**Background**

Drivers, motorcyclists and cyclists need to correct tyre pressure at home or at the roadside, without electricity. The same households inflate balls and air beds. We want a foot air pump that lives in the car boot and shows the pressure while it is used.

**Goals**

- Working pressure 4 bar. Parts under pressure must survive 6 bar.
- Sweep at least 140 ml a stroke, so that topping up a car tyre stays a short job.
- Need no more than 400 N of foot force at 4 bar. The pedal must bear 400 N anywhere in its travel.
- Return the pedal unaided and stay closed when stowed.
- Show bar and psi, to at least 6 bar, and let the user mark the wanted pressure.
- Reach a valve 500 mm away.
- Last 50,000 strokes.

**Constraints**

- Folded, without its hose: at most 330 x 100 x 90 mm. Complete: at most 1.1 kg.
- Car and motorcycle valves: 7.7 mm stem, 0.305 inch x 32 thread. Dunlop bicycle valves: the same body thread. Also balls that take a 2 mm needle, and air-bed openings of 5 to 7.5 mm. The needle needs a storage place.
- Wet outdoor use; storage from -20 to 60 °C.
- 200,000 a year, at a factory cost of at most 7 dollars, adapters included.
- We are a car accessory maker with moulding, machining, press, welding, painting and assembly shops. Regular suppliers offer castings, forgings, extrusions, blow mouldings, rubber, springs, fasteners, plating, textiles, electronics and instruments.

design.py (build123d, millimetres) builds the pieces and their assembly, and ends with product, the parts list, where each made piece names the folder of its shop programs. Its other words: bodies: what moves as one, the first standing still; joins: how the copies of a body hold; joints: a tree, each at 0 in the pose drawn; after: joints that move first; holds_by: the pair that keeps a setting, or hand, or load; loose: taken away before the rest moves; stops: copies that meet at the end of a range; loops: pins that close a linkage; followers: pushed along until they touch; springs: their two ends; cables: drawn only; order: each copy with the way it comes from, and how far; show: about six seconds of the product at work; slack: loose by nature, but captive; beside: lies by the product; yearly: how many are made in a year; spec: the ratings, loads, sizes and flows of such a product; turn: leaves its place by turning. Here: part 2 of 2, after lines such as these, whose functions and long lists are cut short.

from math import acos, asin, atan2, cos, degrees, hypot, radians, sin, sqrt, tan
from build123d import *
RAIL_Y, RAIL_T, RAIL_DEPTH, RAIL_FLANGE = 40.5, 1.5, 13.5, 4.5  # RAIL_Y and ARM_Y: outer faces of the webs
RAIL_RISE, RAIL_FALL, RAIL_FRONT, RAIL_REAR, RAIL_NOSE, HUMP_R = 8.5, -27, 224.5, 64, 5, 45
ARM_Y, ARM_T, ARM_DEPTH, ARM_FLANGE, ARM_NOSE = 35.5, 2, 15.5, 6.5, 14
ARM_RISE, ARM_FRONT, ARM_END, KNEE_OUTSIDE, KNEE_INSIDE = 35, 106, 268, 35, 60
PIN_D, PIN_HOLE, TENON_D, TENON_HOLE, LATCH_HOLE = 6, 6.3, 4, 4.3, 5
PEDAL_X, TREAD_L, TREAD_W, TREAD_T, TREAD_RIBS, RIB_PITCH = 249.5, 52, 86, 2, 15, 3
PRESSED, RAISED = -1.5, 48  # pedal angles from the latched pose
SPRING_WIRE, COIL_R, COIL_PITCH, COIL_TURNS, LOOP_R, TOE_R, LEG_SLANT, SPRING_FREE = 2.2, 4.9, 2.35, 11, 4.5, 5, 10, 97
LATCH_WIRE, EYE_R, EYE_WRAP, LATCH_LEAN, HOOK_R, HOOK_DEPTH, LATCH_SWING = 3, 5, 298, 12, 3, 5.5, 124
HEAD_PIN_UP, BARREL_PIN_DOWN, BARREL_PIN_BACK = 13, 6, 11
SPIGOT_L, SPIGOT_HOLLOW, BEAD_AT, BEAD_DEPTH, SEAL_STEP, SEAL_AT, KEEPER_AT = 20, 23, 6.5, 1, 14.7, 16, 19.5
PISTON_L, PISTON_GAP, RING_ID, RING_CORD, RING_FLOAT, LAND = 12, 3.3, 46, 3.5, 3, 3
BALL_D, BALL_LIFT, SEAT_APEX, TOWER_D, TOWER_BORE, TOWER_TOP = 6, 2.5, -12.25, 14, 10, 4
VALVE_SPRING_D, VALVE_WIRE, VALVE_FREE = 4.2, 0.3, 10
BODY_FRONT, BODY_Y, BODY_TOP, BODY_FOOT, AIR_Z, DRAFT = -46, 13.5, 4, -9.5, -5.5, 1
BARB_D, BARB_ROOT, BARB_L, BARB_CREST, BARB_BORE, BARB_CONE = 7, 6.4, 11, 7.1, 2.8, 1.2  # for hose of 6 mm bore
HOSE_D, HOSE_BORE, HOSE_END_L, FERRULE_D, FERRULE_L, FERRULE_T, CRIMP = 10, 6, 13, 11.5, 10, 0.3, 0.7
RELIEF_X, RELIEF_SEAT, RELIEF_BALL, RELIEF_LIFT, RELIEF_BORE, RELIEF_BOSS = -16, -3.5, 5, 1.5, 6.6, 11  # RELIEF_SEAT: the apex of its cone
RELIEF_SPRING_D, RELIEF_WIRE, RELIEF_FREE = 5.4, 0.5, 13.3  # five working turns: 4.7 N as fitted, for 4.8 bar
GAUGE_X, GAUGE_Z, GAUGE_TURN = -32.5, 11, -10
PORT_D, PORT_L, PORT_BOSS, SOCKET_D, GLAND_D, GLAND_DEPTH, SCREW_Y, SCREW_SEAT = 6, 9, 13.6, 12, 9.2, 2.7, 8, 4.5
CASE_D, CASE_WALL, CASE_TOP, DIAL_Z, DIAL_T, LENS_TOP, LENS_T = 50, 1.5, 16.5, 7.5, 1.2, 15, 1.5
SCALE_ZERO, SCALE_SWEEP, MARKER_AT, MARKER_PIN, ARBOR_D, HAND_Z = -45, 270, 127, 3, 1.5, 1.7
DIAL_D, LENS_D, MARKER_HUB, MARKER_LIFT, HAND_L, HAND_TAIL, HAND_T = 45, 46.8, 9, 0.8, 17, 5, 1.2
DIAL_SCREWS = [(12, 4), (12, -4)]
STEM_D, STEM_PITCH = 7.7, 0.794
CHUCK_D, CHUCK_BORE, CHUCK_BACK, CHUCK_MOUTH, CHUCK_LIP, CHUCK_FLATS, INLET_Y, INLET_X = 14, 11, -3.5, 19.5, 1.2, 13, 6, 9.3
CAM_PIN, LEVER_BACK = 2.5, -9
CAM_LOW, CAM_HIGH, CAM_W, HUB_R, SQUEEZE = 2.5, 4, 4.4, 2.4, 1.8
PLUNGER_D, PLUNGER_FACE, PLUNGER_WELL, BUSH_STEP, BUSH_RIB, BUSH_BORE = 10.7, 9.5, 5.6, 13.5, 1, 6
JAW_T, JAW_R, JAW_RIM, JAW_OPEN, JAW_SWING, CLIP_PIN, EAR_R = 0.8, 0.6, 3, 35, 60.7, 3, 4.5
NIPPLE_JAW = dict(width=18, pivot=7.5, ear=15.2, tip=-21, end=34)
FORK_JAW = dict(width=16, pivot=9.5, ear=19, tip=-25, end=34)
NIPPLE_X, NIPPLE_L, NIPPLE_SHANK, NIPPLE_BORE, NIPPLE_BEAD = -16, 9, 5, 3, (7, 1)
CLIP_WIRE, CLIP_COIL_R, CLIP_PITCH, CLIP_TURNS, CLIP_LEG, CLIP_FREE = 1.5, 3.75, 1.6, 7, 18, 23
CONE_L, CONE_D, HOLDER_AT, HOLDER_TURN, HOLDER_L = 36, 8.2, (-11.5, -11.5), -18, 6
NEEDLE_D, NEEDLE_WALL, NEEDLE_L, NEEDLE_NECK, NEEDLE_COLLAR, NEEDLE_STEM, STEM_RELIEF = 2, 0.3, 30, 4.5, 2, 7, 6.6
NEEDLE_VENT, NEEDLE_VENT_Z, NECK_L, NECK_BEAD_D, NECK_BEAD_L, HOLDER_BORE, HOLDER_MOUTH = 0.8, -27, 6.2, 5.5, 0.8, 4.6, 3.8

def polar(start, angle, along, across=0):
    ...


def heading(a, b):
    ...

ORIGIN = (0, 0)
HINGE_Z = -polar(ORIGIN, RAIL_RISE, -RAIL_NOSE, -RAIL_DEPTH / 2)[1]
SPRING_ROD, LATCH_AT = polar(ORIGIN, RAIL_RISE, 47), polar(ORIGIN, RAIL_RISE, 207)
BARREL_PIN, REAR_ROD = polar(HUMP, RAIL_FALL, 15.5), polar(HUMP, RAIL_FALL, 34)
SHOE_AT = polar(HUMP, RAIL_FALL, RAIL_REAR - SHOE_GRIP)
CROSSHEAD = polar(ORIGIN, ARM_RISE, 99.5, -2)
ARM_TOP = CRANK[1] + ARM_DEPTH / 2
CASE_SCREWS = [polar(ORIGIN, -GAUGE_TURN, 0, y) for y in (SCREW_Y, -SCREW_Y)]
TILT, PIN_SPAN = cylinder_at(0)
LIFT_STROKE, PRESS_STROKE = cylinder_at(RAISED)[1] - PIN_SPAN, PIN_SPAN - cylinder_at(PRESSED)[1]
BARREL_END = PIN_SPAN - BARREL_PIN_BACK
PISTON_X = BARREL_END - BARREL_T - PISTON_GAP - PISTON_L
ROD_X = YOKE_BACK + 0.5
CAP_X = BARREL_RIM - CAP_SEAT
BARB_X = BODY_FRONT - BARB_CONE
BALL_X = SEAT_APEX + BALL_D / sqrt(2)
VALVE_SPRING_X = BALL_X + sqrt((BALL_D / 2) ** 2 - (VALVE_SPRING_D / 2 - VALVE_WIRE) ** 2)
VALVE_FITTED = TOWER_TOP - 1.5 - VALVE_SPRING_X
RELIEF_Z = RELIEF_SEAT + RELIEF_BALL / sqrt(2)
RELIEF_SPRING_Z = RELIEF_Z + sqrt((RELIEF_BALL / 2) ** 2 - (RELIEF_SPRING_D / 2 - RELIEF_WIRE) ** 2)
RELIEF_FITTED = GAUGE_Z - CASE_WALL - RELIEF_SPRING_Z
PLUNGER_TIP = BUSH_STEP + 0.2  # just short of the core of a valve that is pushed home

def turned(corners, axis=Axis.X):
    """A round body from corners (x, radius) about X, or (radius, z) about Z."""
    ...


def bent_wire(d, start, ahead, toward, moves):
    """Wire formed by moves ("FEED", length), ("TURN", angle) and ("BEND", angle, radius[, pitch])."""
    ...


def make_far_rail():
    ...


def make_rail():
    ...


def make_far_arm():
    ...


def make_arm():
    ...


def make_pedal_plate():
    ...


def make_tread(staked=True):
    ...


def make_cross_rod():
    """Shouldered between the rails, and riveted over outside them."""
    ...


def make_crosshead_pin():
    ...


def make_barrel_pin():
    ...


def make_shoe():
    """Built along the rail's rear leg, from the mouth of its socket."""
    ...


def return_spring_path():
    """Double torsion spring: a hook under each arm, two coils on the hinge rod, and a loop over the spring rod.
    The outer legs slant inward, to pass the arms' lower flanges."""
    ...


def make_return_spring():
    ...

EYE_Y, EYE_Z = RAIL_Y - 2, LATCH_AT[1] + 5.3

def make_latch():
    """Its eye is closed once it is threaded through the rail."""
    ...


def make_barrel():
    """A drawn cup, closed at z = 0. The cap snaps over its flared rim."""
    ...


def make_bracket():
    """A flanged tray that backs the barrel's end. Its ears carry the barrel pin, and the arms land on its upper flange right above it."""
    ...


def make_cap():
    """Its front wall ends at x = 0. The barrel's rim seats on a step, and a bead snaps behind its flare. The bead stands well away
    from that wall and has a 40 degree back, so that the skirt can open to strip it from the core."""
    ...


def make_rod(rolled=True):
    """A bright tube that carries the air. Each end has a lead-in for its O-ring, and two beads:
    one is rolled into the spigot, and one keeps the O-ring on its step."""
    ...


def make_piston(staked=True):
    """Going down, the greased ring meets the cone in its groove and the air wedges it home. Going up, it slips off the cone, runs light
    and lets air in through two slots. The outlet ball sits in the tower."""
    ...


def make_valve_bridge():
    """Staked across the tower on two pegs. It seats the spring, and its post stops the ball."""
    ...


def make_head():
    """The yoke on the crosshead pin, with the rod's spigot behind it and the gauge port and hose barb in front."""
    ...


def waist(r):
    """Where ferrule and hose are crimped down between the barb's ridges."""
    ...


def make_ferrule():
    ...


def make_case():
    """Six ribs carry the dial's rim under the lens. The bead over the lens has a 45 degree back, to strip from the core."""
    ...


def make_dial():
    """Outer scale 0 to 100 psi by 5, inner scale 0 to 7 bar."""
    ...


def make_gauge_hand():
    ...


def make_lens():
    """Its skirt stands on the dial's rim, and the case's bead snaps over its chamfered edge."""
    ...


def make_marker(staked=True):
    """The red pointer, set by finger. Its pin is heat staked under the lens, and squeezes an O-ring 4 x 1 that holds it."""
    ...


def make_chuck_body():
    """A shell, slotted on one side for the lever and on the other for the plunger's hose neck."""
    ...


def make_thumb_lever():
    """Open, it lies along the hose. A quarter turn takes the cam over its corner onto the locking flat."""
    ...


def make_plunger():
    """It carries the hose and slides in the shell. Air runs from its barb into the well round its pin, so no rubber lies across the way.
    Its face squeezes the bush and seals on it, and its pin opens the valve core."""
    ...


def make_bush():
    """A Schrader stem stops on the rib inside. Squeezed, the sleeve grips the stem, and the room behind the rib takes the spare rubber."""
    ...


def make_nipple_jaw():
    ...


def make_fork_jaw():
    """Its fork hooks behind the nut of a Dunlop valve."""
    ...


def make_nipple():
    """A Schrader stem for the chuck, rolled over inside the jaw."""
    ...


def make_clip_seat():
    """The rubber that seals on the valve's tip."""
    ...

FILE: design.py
def clip_spring_path():
    """On the rivet, a leg against each handle; built along the nipple jaw, about the pivot."""
    tips = [(CLIP_LEG, j["pivot"] - JAW_T - CLIP_WIRE / 2) for j in (NIPPLE_JAW, FORK_JAW)]
    lean = [heading(ORIGIN, t) - degrees(asin(CLIP_COIL_R / hypot(*t))) for t in tips]
    legs = [sqrt(hypot(*t) ** 2 - CLIP_COIL_R**2) for t in tips]
    wrap = 360 * CLIP_TURNS + 180 - JAW_OPEN - sum(lean)
    moves = [("FEED", legs[0]), ("BEND", wrap, CLIP_COIL_R, CLIP_PITCH), ("FEED", legs[1])]
    return CLIP_WIRE, (*tips[0], -CLIP_PITCH * wrap / 720), (*polar(ORIGIN, lean[0], -1), 0), (*polar(ORIGIN, lean[0], 0, -1), 0), moves


def make_clip_spring():
    return bent_wire(*clip_spring_path())

HOLDER = Location((*HOLDER_AT, 0), HOLDER_TURN)


def make_cone():
    """For air beds. Its butt is a Schrader stem, and its ring stores the needle."""
    with BuildPart() as cone:
        add(turned([(0, 0), (0, STEM_D / 2, 0.8), (-8, STEM_D / 2), (-10, CONE_D / 2), (-20, CONE_D / 2, 40), (-CONE_L, 2.1), (-CONE_L, 0)]))
        with BuildSketch():
            Polygon((HOLDER_AT[0] - 3.5, 0), *[polar(HOLDER_AT, HOLDER_TURN, x, 3) for x in (-2.4, 2.4)], (HOLDER_AT[0] + 3.5, 0), align=None)
        extrude(amount=1.5, both=True)
        with Locations(HOLDER):
            add(turned([(-HOLDER_L / 2, 0), (-HOLDER_L / 2, CONE_D / 2, 0.5), (HOLDER_L / 2, CONE_D / 2, 0.5), (HOLDER_L / 2, 0)]))
            Cylinder(HOLDER_BORE / 2, HOLDER_L, rotation=(0, 90, 0), mode=Mode.SUBTRACT)
            with Locations((0, 0, -CONE_D / 2)):  # the needle snaps in from underneath
                Box(HOLDER_L, HOLDER_MOUTH, CONE_D, mode=Mode.SUBTRACT)
        add(turned([(0, 0), (0, 2.4), (-20, 2.1), (-CONE_L, 1.1), (-CONE_L, 0)]), mode=Mode.SUBTRACT)
    return cone.part


def make_needle_base():
    """A Schrader stem. The neck points to -z, and its bead keeps it in the cone's ring."""
    top, foot, hole = NEEDLE_COLLAR + NEEDLE_STEM, -NECK_L - NECK_BEAD_L, NEEDLE_D / 2 + 0.05
    return turned([(2, top), (STEM_D / 2 - 0.5, top), (STEM_D / 2, top - 0.5), (STEM_D / 2, NEEDLE_COLLAR + 1.5), (STEM_RELIEF / 2, NEEDLE_COLLAR + 1.5), (STEM_RELIEF / 2, NEEDLE_COLLAR),
                   (CONE_D / 2, NEEDLE_COLLAR), (CONE_D / 2, 0), (NEEDLE_NECK / 2, 0), (NEEDLE_NECK / 2, -NECK_L), (NECK_BEAD_D / 2, -NECK_L), (NECK_BEAD_D / 2, foot),
                   (hole, foot), (hole, 0.4), (2, 1)], Axis.Z)


def make_needle_tube():
    with BuildPart() as tube:
        with BuildSketch():
            Circle(NEEDLE_D / 2)
            Circle(NEEDLE_D / 2 - NEEDLE_WALL, mode=Mode.SUBTRACT)
        extrude(amount=-NEEDLE_L)
        with Locations(Location((0, 0, NEEDLE_VENT_Z), (0, 90, 0))):
            Hole(NEEDLE_VENT / 2)
    return tube.part


# ---- Bought parts, and the plain coils of the valve spring and the relief spring
def make_valve_spring():
    r = VALVE_SPRING_D / 2
    return turned([(r - VALVE_WIRE, 0), (r, 0), (r, VALVE_FITTED), (r - VALVE_WIRE, VALVE_FITTED)], Axis.Z)


def make_relief_spring():
    r = RELIEF_SPRING_D / 2
    return turned([(r - RELIEF_WIRE, 0), (r, 0), (r, RELIEF_FITTED), (r - RELIEF_WIRE, RELIEF_FITTED)], Axis.Z)


def make_movement():
    """Bourdon tube and gearing on a brass socket with a plain plug-in stem."""
    with BuildPart() as movement:
        add(turned([(0, 2), (SOCKET_D / 2, 2), (SOCKET_D / 2, 0), (PORT_D / 2, 0), (PORT_D / 2, 1.5 - PORT_L), (PORT_D / 2 - 0.6, -PORT_L), (1, -PORT_L), (1, 0), (0, 0)], Axis.Z))
        with Locations((7.5, 0, DIAL_Z / 2)):
            Box(25, 13, DIAL_Z)
        with Locations((0, 0, DIAL_Z / 2)):
            Box(7, 2 * SCREW_Y + 7, DIAL_Z, rotation=(0, 0, -GAUGE_TURN))
        with BuildSketch(Plane.XZ), Locations((18.5, DIAL_Z / 2)):
            Ellipse(1, 2.8)
        revolve(axis=Axis.Z, revolution_arc=-265)
        with Locations(*CASE_SCREWS):
            Hole(1.5)
        with Locations(*[(x, y, DIAL_Z) for x, y in DIAL_SCREWS]):
            Hole(1, 4)
        with Locations((0, 0, DIAL_Z)):
            Hole(ARBOR_D / 2 + 0.05, 4)
    return movement.part


def make_arbor():
    return turned([(0, -4), (ARBOR_D / 2, -4), (ARBOR_D / 2, HAND_Z + 1.5), (0, HAND_Z + 1.5)], Axis.Z)


def make_hose_end():
    """The hose where it is squeezed between barb and ferrule; its free length is the cable."""
    swollen, r, bore = FERRULE_D / 2 - FERRULE_T, HOSE_D / 2, HOSE_BORE / 2
    return turned([(0, bore), (0, r), *waist(swollen), (FERRULE_L + 1.5, r), (HOSE_END_L, r), (HOSE_END_L, bore)])


def o_ring(bore, cord):
    return Torus((bore + cord) / 2, cord / 2)


def pan_screw(d, length, head_d, head_h):
    with BuildPart() as screw:
        add(turned([(0, -length), (d / 2, -length), (d / 2, 0), (head_d / 2, 0), (head_d / 2, head_h, head_h * 0.55), (0, head_h)], Axis.Z))
        with Locations((0, 0, head_h)):
            for turn in (0, 90):
                Box(d, d / 5, head_h, rotation=(0, 0, turn), mode=Mode.SUBTRACT)
    return screw.part


def rivet(d, grip):
    r, h = 0.875 * d, 0.6 * d
    return turned([(0, h), (r, h, h * 0.95), (r, 0), (d / 2, 0), (d / 2, -grip), (r, -grip), (r, -grip - h, h * 0.95), (0, -grip - h)], Axis.Z)


# ---- Places
def on_frame(point, y=0):
    return Pos(point[0], y, point[1] + HINGE_Z)


ACROSS, ALONG, ABOUT = Rot(90, 0, 0), Rot(0, 90, 0), Rot(0, 0, 180)  # z to the near side; z along x; end for end
PEDAL = on_frame((PEDAL_X, ARM_TOP))
LATCH = on_frame((LATCH_AT[0], EYE_Z), EYE_Y)
HEAD = on_frame(CROSSHEAD) * Rot(0, TILT, 0) * Pos(0, 0, -HEAD_PIN_UP)
PISTON = HEAD * Pos(PISTON_X, 0, 0) * ABOUT
GAUGE = HEAD * Pos(GAUGE_X, 0, GAUGE_Z) * Rot(0, 0, GAUGE_TURN)
CHUCK = Pos(26.5, -81.5, CHUCK_FLATS / 2 + 0.6 * CAM_PIN) * Rot(0, 0, -10)
BARBS = [HEAD * Pos(BARB_X, 0, AIR_Z) * ABOUT, CHUCK * Pos(INLET_X, INLET_Y, 0)]
CLIP = Pos(3.5, -69.8, 10.9) * Rot(0, 0, 7) * Rot(4, 5, 0)
FAR_JAW = CLIP * Rot(180, 0, 0) * Pos(0, -NIPPLE_JAW["pivot"], 0)
NEAR_JAW = CLIP * Rot(0, 0, -JAW_OPEN) * Pos(0, -FORK_JAW["pivot"], 0)
CONE = Pos(185, -62, CONE_D / 2) * Rot(0, 0, 28)
NEEDLE = CONE * HOLDER * Pos(HOLDER_L / 2, 0, 0) * ALONG

if __name__ == "__main__":
    cross_rod, shoe, ferrule = make_cross_rod(), make_shoe(), make_ferrule()
    hose_end, rod_seal, case_screw, dial_screw = make_hose_end(), o_ring(27, 2), pan_screw(3, 12, 5.6, 2.4), pan_screw(2, 4, 4, 1.6)
    assembly = Compound(children=[
        on_frame(ORIGIN, -RAIL_Y) * ACROSS * make_rail(),  # Rail-1
        on_frame(ORIGIN, RAIL_Y) * ACROSS * make_far_rail(),  # Far rail-1
        *[on_frame(at) * ACROSS * cross_rod for at in (ORIGIN, SPRING_ROD, REAR_ROD)],  # Cross rod
        *[on_frame(SHOE_AT, side * (RAIL_Y - RAIL_FLANGE / 2)) * ACROSS * Rot(0, 0, RAIL_FALL) * shoe for side in (-1, 1)],  # Shoe
        on_frame(BARREL_PIN) * Rot(-90, 0, 0) * make_barrel_pin(),  # Barrel pin-1
        on_frame(ORIGIN) * make_return_spring(),  # Return spring-1
        LATCH * make_latch(),  # Latch-1
        on_frame(ORIGIN, -ARM_Y) * ACROSS * make_arm(),  # Arm-1
        on_frame(ORIGIN, ARM_Y) * ACROSS * make_far_arm(),  # Far arm-1
        PEDAL * make_pedal_plate(),  # Pedal plate-1
        PEDAL * make_tread(),  # Tread-1
        on_frame(CROSSHEAD) * Rot(-90, 0, 0) * make_crosshead_pin(),  # Crosshead pin-1
        HEAD * Pos(BARREL_END, 0, 0) * Rot(0, -90, 0) * make_barrel(),  # Barrel-1
        HEAD * Pos(BARREL_END, 0, 0) * make_bracket(),  # Bracket-1
        HEAD * Pos(CAP_X, 0, 0) * make_cap(),  # Cap-1
        HEAD * make_head(),  # Head-1
        HEAD * Pos(ROD_X, 0, 0) * make_rod(),  # Piston rod-1
        PISTON * make_piston(),  # Piston-1
        *[place * Pos(SEAL_AT, 0, 0) * ALONG * rod_seal for place in (HEAD * Pos(ROD_X, 0, 0), PISTON)],  # Rod seal
        PISTON * Pos(-LAND - RING_CORD / 2, 0, 0) * ALONG * o_ring(RING_ID, RING_CORD),  # Piston ring-1
        PISTON * Pos(BALL_X, 0, 0) * Sphere(BALL_D / 2),  # Valve ball-1
        PISTON * Pos(VALVE_SPRING_X, 0, 0) * ALONG * make_valve_spring(),  # Valve spring-1

        PISTON * Pos(TOWER_TOP, 0, 0) * ALONG * make_valve_bridge(),  # Valve bridge-1
        GAUGE * Pos(0, 0, -CASE_WALL - GLAND_DEPTH / 2) * o_ring(PORT_D, 2),  # Gauge seal-1
        HEAD * Pos(RELIEF_X, 0, RELIEF_Z) * Sphere(RELIEF_BALL / 2),  # Relief ball-1
        HEAD * Pos(RELIEF_X, 0, RELIEF_SPRING_Z) * make_relief_spring(),  # Relief spring-1
        GAUGE * make_movement(),  # Gauge movement-1
        GAUGE * Pos(0, 0, DIAL_Z) * make_arbor(),  # Gauge arbor-1
        GAUGE * Pos(0, 0, DIAL_Z + HAND_Z) * Rot(0, 0, SCALE_ZERO) * make_gauge_hand(),  # Gauge hand-1
        GAUGE * make_case(),  # Gauge case-1
        *[GAUGE * Pos(x, y, SCREW_SEAT - GAUGE_Z) * Rot(180, 0, 0) * case_screw for x, y in CASE_SCREWS],  # Case screw
        GAUGE * Pos(0, 0, DIAL_Z) * make_dial(),  # Dial-1
        *[GAUGE * Pos(x, y, DIAL_Z + DIAL_T) * dial_screw for x, y in DIAL_SCREWS],  # Dial screw
        GAUGE * make_lens(),  # Lens-1
        GAUGE * Pos(0, 0, LENS_TOP + MARKER_LIFT / 2) * o_ring(4, 1),  # Friction ring-1
        GAUGE * Pos(0, 0, LENS_TOP + MARKER_LIFT) * Rot(0, 0, MARKER_AT) * make_marker(),  # Marker-1
        *[place * hose_end for place in BARBS],  # Hose end
        *[place * ferrule for place in BARBS],  # Ferrule
        CHUCK * make_chuck_body(),  # Chuck body-1
        CHUCK * Rot(-90, 0, 0) * make_bush(),  # Bush-1
        CHUCK * make_plunger(),  # Plunger-1
        CHUCK * make_thumb_lever(),  # Thumb lever-1
        CHUCK * Pos(0, 0, CHUCK_FLATS / 2) * rivet(CAM_PIN, CHUCK_FLATS),  # Lever rivet-1
        FAR_JAW * make_nipple_jaw(),  # Nipple jaw-1
        NEAR_JAW * make_fork_jaw(),  # Fork jaw-1
        FAR_JAW * Pos(NIPPLE_X, 0, 0) * ACROSS * make_nipple(),  # Nipple-1
        FAR_JAW * Pos(NIPPLE_X, JAW_T, 0) * Rot(-90, 0, 0) * make_clip_seat(),  # Clip seat-1
        CLIP * make_clip_spring(),  # Clip spring-1
        CLIP * Pos(0, 0, NIPPLE_JAW["width"] / 2) * rivet(CLIP_PIN, NIPPLE_JAW["width"]),  # Clip rivet-1
        CONE * make_cone(),  # Cone-1
        NEEDLE * make_needle_base(),  # Needle base-1
        NEEDLE * make_needle_tube(),  # Needle tube-1
    ])


def spot(place, x=0, y=0, z=0):
    return list((place * Pos(x, y, z)).position)


def way(place, x=0, y=0, z=0):
    return list((place * Pos(x, y, z)).position - place.position)


def made(folder, material, finish, **more):
    return {"folder": folder, "material": material, "finish": finish, **more}


def put(copies, side=None, travel=30):
    return {"put": copies.split(", "), **({"from": side, "travel": travel} if side else {})}


def stem(start, end):
    return [{"male": True, "d": STEM_D, "pitch": STEM_PITCH, "from": [0, 0, start], "to": [0, 0, end]}]


BLACK, PLASTIC = "black paint", "black plastic"
YELLOW_ZINC = "brass"  # yellow passivated zinc plate
MOVEMENT = "Bourdon gauge movement 0 to 7 bar, back entry, 6 mm plug-in stem"
UP, DOWN, NEAR, FAR = [0, 0, 1], [0, 0, -1], [0, -1, 0], [0, 1, 0]
REARWARD, FORWARD, FACING, UNDER = way(HEAD, x=1), way(HEAD, x=-1), way(HEAD, z=1), way(HEAD, z=-1)
CHUCK_REAR, CHUCK_OUTLET = way(CHUCK, y=-1), way(CHUCK, x=1)
HOSE_RUN = [("rod", [6, -15, 63]), ("rod", [20, -35, 86]), ("rod", [52, -40, 93]), ("barrel", [143, -41, 94]), ("barrel", [187, -43, 82]), ("frame", [225, -49, 69]),
            ("frame", [247, -52, 47]), ("frame", [255, -57, 25]), ("frame", [249, -73, 11]), ("frame", [232, -88, 5]), ("frame", [170, -94, 5]), ("frame", [115, -90.5, 5]), ("frame", [78, -86, 5.5])]

product = {
    "name": "Foot pump",
    "yearly": 200000,
    "pieces": {
        "Rail": made("rail", "structural steel S355", BLACK),
        "Far rail": made("far_rail", "structural steel S355", BLACK),

        "Arm": made("arm", "structural steel S355", BLACK),
        "Far arm": made("far_arm", "structural steel S355", BLACK),
        "Cross rod": made("cross_rod", "cold-heading steel C10C", "blackened steel", set=True),  # black passivated zinc plate
        "Crosshead pin": made("crosshead_pin", "cold-heading steel C10C", "zinc steel", set=True),
        "Barrel pin": made("barrel_pin", "cold-heading steel C10C", "zinc steel", set=True),
        "Pedal plate": made("pedal_plate", "structural steel S355", BLACK),
        "Tread": made("tread", "PP", "#2b2c2e plastic", set=True),
        "Shoe": made("shoe", "rubber EPDM", "black rubber"),
        "Return spring": made("return_spring", "spring steel", "blackened steel"),  # patented wire, EN 10270-1 DH
        "Latch": made("latch", "cold-heading steel C10C", "zinc steel", set=True),
        "Barrel": made("barrel", "steel DC01", "#cf1622 paint"),
        "Bracket": made("bracket", "structural steel S355", "#cf1622 paint"),
        "Cap": made("cap", "PP", PLASTIC),
        "Head": made("head", "PA6-GF30", PLASTIC),
        "Piston rod": made("piston_rod", "aluminium 6061-T4", "aluminium", set=True),
        "Piston": made("piston", "acetal (POM)", "white plastic", set=True),
        "Valve bridge": made("valve_bridge", "acetal (POM)", "white plastic"),
        "Valve spring": made("valve_spring", "stainless steel 304", "stainless steel"),
        "Valve ball": {"bought": "BALL 6", "material": "stainless steel 304", "finish": "stainless steel"},
        "Relief spring": made("relief_spring", "stainless steel 304", "stainless steel"),
        "Relief ball": {"bought": "BALL 5", "material": "rubber NBR", "finish": "black rubber"},
        "Piston ring": {"bought": "ORING 46x3.5"},
        "Rod seal": {"bought": "ORING 27x2"},
        "Gauge seal": {"bought": "ORING 6x2"},
        "Friction ring": {"bought": "ORING 4x1"},
        "Gauge movement": {"bought": MOVEMENT, "material": "brass", "finish": "brass", "grams": 24,
                           "threads": [*[{"male": False, "d": 3, "pitch": 0.5, "from": [x, y, 0], "to": [x, y, DIAL_Z]} for x, y in CASE_SCREWS],
                                       *[{"male": False, "d": 2, "pitch": 0.4, "from": [x, y, DIAL_Z], "to": [x, y, DIAL_Z - 4]} for x, y in DIAL_SCREWS]]},
        "Gauge arbor": {"bought": MOVEMENT, "material": "brass", "finish": "brass", "grams": 0.1},
        "Gauge hand": made("gauge_hand", "ABS", PLASTIC),
        "Gauge case": made("gauge_case", "PP", PLASTIC),
        "Dial": made("dial", "ABS", "white plastic"),  # its sunk scales and figures are filled with black paint
        "Lens": made("lens", "PC", "clear"),
        "Marker": made("marker", "PP", "#e8202a plastic", set=True),
        "Case screw": {"bought": "ISO7045 M3x12", "finish": "nickel"},  # nickel plated for the brass movement, with a locking patch
        "Dial screw": {"bought": "ISO7045 M2x4", "finish": "nickel"},  # likewise, with a locking patch
        "Hose end": {"bought": "braided rubber air hose 6 x 10, 10 bar", "material": "rubber EPDM", "finish": "#c4202c rubber", "grams": 1},
        "Ferrule": made("ferrule", "brass C260", "nickel", set=True),
        "Chuck body": made("chuck_body", "zinc", "zinc"),
        "Bush": made("bush", "rubber NBR", "black rubber"),
        "Plunger": made("plunger", "acetal (POM)", PLASTIC),
        "Thumb lever": made("thumb_lever", "PA6-GF30", PLASTIC),
        "Lever rivet": {"bought": "RIVET 2.5x13"},  # semi-tubular, so that setting it leaves the lever free
        "Nipple jaw": made("nipple_jaw", "steel DC01", YELLOW_ZINC),
        "Fork jaw": made("fork_jaw", "steel DC01", YELLOW_ZINC),
        "Nipple": made("nipple", "brass C260", "brass", set=True),
        "Clip seat": made("clip_seat", "rubber NBR", "black rubber"),
        "Clip spring": made("clip_spring", "spring steel", "blackened steel"),
        "Clip rivet": {"bought": "RIVET 3x18"},  # semi-tubular, so that setting it leaves the jaws free
        "Cone": made("cone", "HDPE", "#f01e23 plastic"),
        "Needle base": made("needle_base", "brass C360", "nickel"),
        "Needle tube": made("needle_tube", "brass C260", "nickel"),
    },
    "bodies": {
        "frame": ["Rail-1", "Far rail-1"],
        "lever": ["Arm-1", "Far arm-1", "Pedal plate-1", "Tread-1", "Crosshead pin-1"],
        "latch": ["Latch-1"],
        "barrel": ["Barrel-1", "Bracket-1", "Cap-1"],
        "rod": ["Head-1", "Piston rod-1", "Piston-1", "Rod seal-1", "Rod seal-2", "Valve bridge-1", "Valve spring-1", "Relief spring-1", "Gauge seal-1", "Gauge movement-1",
                "Gauge case-1", "Case screw-1", "Case screw-2", "Dial-1", "Dial screw-1", "Dial screw-2", "Lens-1", "Friction ring-1", "Hose end-1", "Ferrule-1"],
        "ring": ["Piston ring-1"],
        "ball": ["Valve ball-1"],
        "relief ball": ["Relief ball-1"],
        "hand": ["Gauge arbor-1", "Gauge hand-1"],
        "marker": ["Marker-1"],
        "thumb lever": ["Thumb lever-1"],
        "plunger": ["Plunger-1", "Hose end-2", "Ferrule-2"],
        "clip": ["Nipple jaw-1", "Nipple-1", "Clip seat-1", "Clip rivet-1", "Clip spring-1"],
        "fork": ["Fork jaw-1"],
    },
    "joins": [
        *[[f"Cross rod-{n}", rail, "stake"] for n in (1, 2, 3) for rail in ("Rail-1", "Far rail-1")],
        ["Barrel pin-1", "Rail-1", "stake"], ["Crosshead pin-1", "Arm-1", "stake"], ["Shoe-1", "Rail-1", "press"], ["Shoe-2", "Far rail-1", "press"],
        ["Pedal plate-1", "Arm-1", "weld"], ["Pedal plate-1", "Far arm-1", "weld"],  # MIG fillets
        ["Bracket-1", "Barrel-1", "weld"],  # four spot welds
        ["Tread-1", "Pedal plate-1", "stake"], ["Piston-1", "Valve bridge-1", "stake"], ["Cap-1", "Barrel-1", "snap"], ["Lens-1", "Gauge case-1", "snap"],
        ["Piston rod-1", "Head-1", "crimp"], ["Piston rod-1", "Piston-1", "crimp"],
        ["Hose end-1", "Head-1", "press"], ["Hose end-2", "Plunger-1", "press"], ["Ferrule-1", "Hose end-1", "crimp"], ["Ferrule-2", "Hose end-2", "crimp"],
        ["Nipple-1", "Nipple jaw-1", "stake"], ["Clip seat-1", "Nipple jaw-1", "glue"],
        ["Gauge hand-1", "Gauge arbor-1", "glue"], ["Needle base-1", "Cone-1", "snap"], ["Needle tube-1", "Needle base-1", "solder"],
    ],
    "joints": [
        {"name": "pedal", "type": "hinge", "on": "frame", "moves": "lever", "at": spot(on_frame(ORIGIN)), "axis": NEAR, "range": [PRESSED, RAISED], "after": {"latch": LATCH_SWING}},
        {"name": "latch", "type": "hinge", "on": "frame", "moves": "latch", "at": spot(LATCH), "axis": [-1, 0, 0], "range": [0, LATCH_SWING], "after": {"pedal": PRESSED}, "slack": True},
        {"name": "rock", "type": "hinge", "on": "frame", "moves": "barrel", "at": spot(on_frame(BARREL_PIN)), "axis": FAR},
        {"name": "stroke", "type": "slide", "on": "barrel", "moves": "rod", "at": spot(PISTON), "axis": FORWARD, "range": [-PRESS_STROKE, LIFT_STROKE]},
        {"name": "inlet", "type": "slide", "on": "rod", "moves": "ring", "at": spot(PISTON), "axis": REARWARD, "range": [0, RING_FLOAT], "holds_by": "load"},
        {"name": "outlet", "type": "slide", "on": "rod", "moves": "ball", "at": spot(PISTON, BALL_X), "axis": FORWARD, "range": [0, BALL_LIFT]},
        {"name": "relief", "type": "slide", "on": "rod", "moves": "relief ball", "at": spot(HEAD, RELIEF_X, 0, RELIEF_Z), "axis": FACING, "range": [0, RELIEF_LIFT]},
        {"name": "reading", "type": "hinge", "on": "rod", "moves": "hand", "at": spot(GAUGE, z=DIAL_Z), "axis": UNDER, "range": [0, SCALE_SWEEP], "holds_by": "load"},
        {"name": "marker", "type": "hinge", "on": "rod", "moves": "marker", "at": spot(GAUGE, z=LENS_TOP), "axis": UNDER, "holds_by": ["Friction ring-1", "Marker-1"]},
        {"name": "lock", "type": "hinge", "on": "frame", "moves": "thumb lever", "at": spot(CHUCK), "axis": DOWN, "range": [0, 90], "holds_by": ["Thumb lever-1", "Plunger-1"]},
        {"name": "squeeze", "type": "slide", "on": "frame", "moves": "plunger", "at": spot(CHUCK, y=CAM_LOW), "axis": way(CHUCK, y=1), "range": [0, SQUEEZE]},
        {"name": "clip away", "type": "slide", "on": "frame", "moves": "clip", "at": spot(CLIP), "axis": [-1, 0, 0], "range": [0, 45], "loose": True},
        {"name": "clip", "type": "hinge", "on": "clip", "moves": "fork", "at": spot(CLIP), "axis": way(CLIP, z=1), "range": [0, JAW_SWING], "after": {"clip away": 45}},
    ],
    "loops": [{"between": ["rod", "lever"], "at": spot(on_frame(CROSSHEAD)), "axis": FAR}],
    "stops": [{"joint": "pedal", "at": PRESSED, "between": ["Arm-1", "Bracket-1"]}, {"joint": "pedal", "at": RAISED, "between": ["Piston-1", "Cap-1"]},
              {"joint": "lock", "at": 90, "between": ["Thumb lever-1", "Chuck body-1"]}, {"joint": "clip", "at": JAW_SWING, "between": ["Fork jaw-1", "Nipple jaw-1"]}],
    "followers": [{"joint": "squeeze", "between": ["Plunger-1", "Thumb lever-1"], "toward": -1}],
    "springs": [
        {"copy": "Return spring-1", "from": ["frame", spot(on_frame(SPRING_ROD), 0, -LOOP_R, (PIN_D + SPRING_WIRE) / 2)], "to": ["lever", spot(on_frame(ORIGIN), *return_spring_path()[1])]},
        {"copy": "Valve spring-1", "from": ["rod", spot(PISTON, VALVE_SPRING_X + VALVE_FITTED)], "to": ["ball", spot(PISTON, VALVE_SPRING_X)]},
        {"copy": "Relief spring-1", "from": ["rod", spot(HEAD, RELIEF_X, 0, RELIEF_SPRING_Z + RELIEF_FITTED)], "to": ["relief ball", spot(HEAD, RELIEF_X, 0, RELIEF_SPRING_Z)]},
        {"copy": "Bush-1", "from": ["frame", spot(CHUCK, y=CHUCK_MOUTH - CHUCK_LIP)], "to": ["plunger", spot(CHUCK, y=PLUNGER_FACE)]},
        {"copy": "Clip spring-1", "from": ["clip", spot(CLIP, *clip_spring_path()[1])], "to": ["fork", spot(NEAR_JAW, CLIP_LEG, JAW_T + CLIP_WIRE / 2, -clip_spring_path()[1][2])]},
    ],
    "cables": [{"d": HOSE_D, "finish": "#c4202c rubber", "through": [
        ["rod", spot(BARBS[0], HOSE_END_L), FORWARD], *[[body, at] for body, at in HOSE_RUN], ["plunger", spot(BARBS[1], HOSE_END_L), way(CHUCK, x=-1)]]}],
    "beside": ["Cone-1", "Needle base-1", "Needle tube-1"],
    "spec": {
        "grams": 925,
        "work": [{"drive": "pedal", "by": "foot", "out": "stroke", "travel": 79, "newtons": 850}],
        "loads": [{"joint": "pedal", "newtons": 400}, {"in": "Barrel-1", "bar": 7}, {"in": "Piston rod-1", "bar": 7}],  # rated 4 bar; the dial ends at 7
        "flows": [
            {"of": "air", "bar": 4, "in": spot(PISTON, 0.5 - PISTON_L), "out": spot(BARBS[0], BARB_L / 2), "open": {"outlet": BALL_LIFT}, "shut": {"outlet": 0}, "bore": 2},
            {"of": "air", "bar": 4, "in": spot(BARBS[1], BARB_L / 2), "out": spot(CHUCK, y=PLUNGER_TIP + 3), "open": {"lock": 90}, "bore": 2},
        ],
    },
    "order": [
        {"group": "lever", "steps": [put("Pedal plate-1"), put("Arm-1, Far arm-1", DOWN), put("Tread-1", UP)]},
        {"group": "piston", "steps": [put("Piston-1"), put("Valve ball-1", FORWARD), put("Valve spring-1", FORWARD), put("Valve bridge-1", FORWARD),
                                      put("Rod seal-2", FORWARD), put("Piston ring-1", REARWARD)]},
        {"group": "lens", "steps": [put("Lens-1"), put("Friction ring-1", FACING), put("Marker-1", FACING)]},
        {"group": "gauge", "steps": [put("Gauge movement-1, Gauge arbor-1"), put("Dial-1", FACING), put("Dial screw-1, Dial screw-2", FACING), put("Gauge hand-1", FACING),
                                     put("Gauge case-1", UNDER), put("@lens", FACING)]},
        {"group": "barrel", "steps": [put("Barrel-1"), put("Bracket-1", REARWARD)]},
        # Each ferrule is slipped on the hose before its barb goes in, and is crimped before the gauge or the chuck's shell stands in the way.
        {"group": "pump end", "steps": [put("Hose end-1"), put("Ferrule-1", REARWARD)]},
        {"group": "chuck end", "steps": [put("Hose end-2"), put("Ferrule-2", way(CHUCK, x=-1))]},
        {"group": "plunger", "steps": [put("Plunger-1"), put("@chuck end", CHUCK_OUTLET)]},
        {"group": "cylinder", "steps": [put("Head-1"), put("Rod seal-1", REARWARD), put("Piston rod-1", REARWARD), put("Cap-1", REARWARD, 130), put("@piston", REARWARD),
                                        put("@barrel", REARWARD, 130), put("@pump end", FORWARD), put("Gauge seal-1", FACING), put("Relief ball-1", FACING), put("Relief spring-1", FACING), put("@gauge", FACING),
                                        put("Case screw-1, Case screw-2", UNDER)]},
        {"group": "far rail", "steps": [put("Far rail-1"), {"put": ["Latch-1"], "path": [[0, 16, 0], [0, 0, 50]], "turn": {"at": spot(LATCH), "axis": [1, 0, 0], "angle": 90 - LATCH_LEAN}}]},
        {"group": "chuck", "steps": [put("Chuck body-1"), put("Bush-1", CHUCK_REAR), put("@plunger", CHUCK_REAR), put("Thumb lever-1", CHUCK_REAR), put("Lever rivet-1", UP)]},
        {"group": "clip", "steps": [put("Nipple jaw-1"), put("Nipple-1", way(FAR_JAW, y=-1)), put("Clip seat-1", way(FAR_JAW, y=1)), put("Clip spring-1", way(FAR_JAW, y=1)),
                                    put("Fork jaw-1", way(NEAR_JAW, y=-1)), put("Clip rivet-1", way(CLIP, z=1))]},
        {"group": "needle", "steps": [put("Needle base-1"), put("Needle tube-1", way(NEEDLE, z=-1))]},
        {"group": "adapters", "steps": [put("Cone-1"), put("@needle", DOWN)]},
        put("@lever"), put("@cylinder", DOWN, 100), put("Crosshead pin-1", FAR, 80), put("Return spring-1", [-cos(radians(ARM_RISE)), 0, -sin(radians(ARM_RISE))], 80),  # a fixture keeps it wound until the rods are in
        {"put": ["@far rail"], "path": [[0, 0, HOOK_DEPTH + 1], [0, 40, 0]]},
        put("Cross rod-1, Cross rod-2, Cross rod-3", NEAR, 90), put("Rail-1", NEAR), put("Barrel pin-1", FAR, 90),
        put("Shoe-1, Shoe-2", [cos(radians(RAIL_FALL)), 0, sin(radians(RAIL_FALL))]), put("@chuck", UP), put("@clip", [-1, 0, 0], 50), put("@adapters", UP),
    ],
    "show": [
        {"move": {"clip away": 45}, "seconds": 0.4}, {"move": {"lock": 90, "clip": 40, "pedal": PRESSED}, "seconds": 0.5}, {"move": {"latch": LATCH_SWING, "clip": 0}, "seconds": 0.5},
        {"move": {"pedal": RAISED, "inlet": RING_FLOAT}, "seconds": 1}, {"move": {"pedal": PRESSED, "inlet": 0, "outlet": BALL_LIFT, "reading": 50}, "seconds": 1},
        {"move": {"pedal": RAISED, "inlet": RING_FLOAT, "outlet": 0}, "seconds": 1}, {"move": {"pedal": PRESSED, "inlet": 0, "outlet": BALL_LIFT, "reading": 98}, "seconds": 1},
        {"move": {"latch": 0, "outlet": 0}, "seconds": 0.5}, {"move": {"pedal": 0}, "seconds": 0.3},
    ],
}
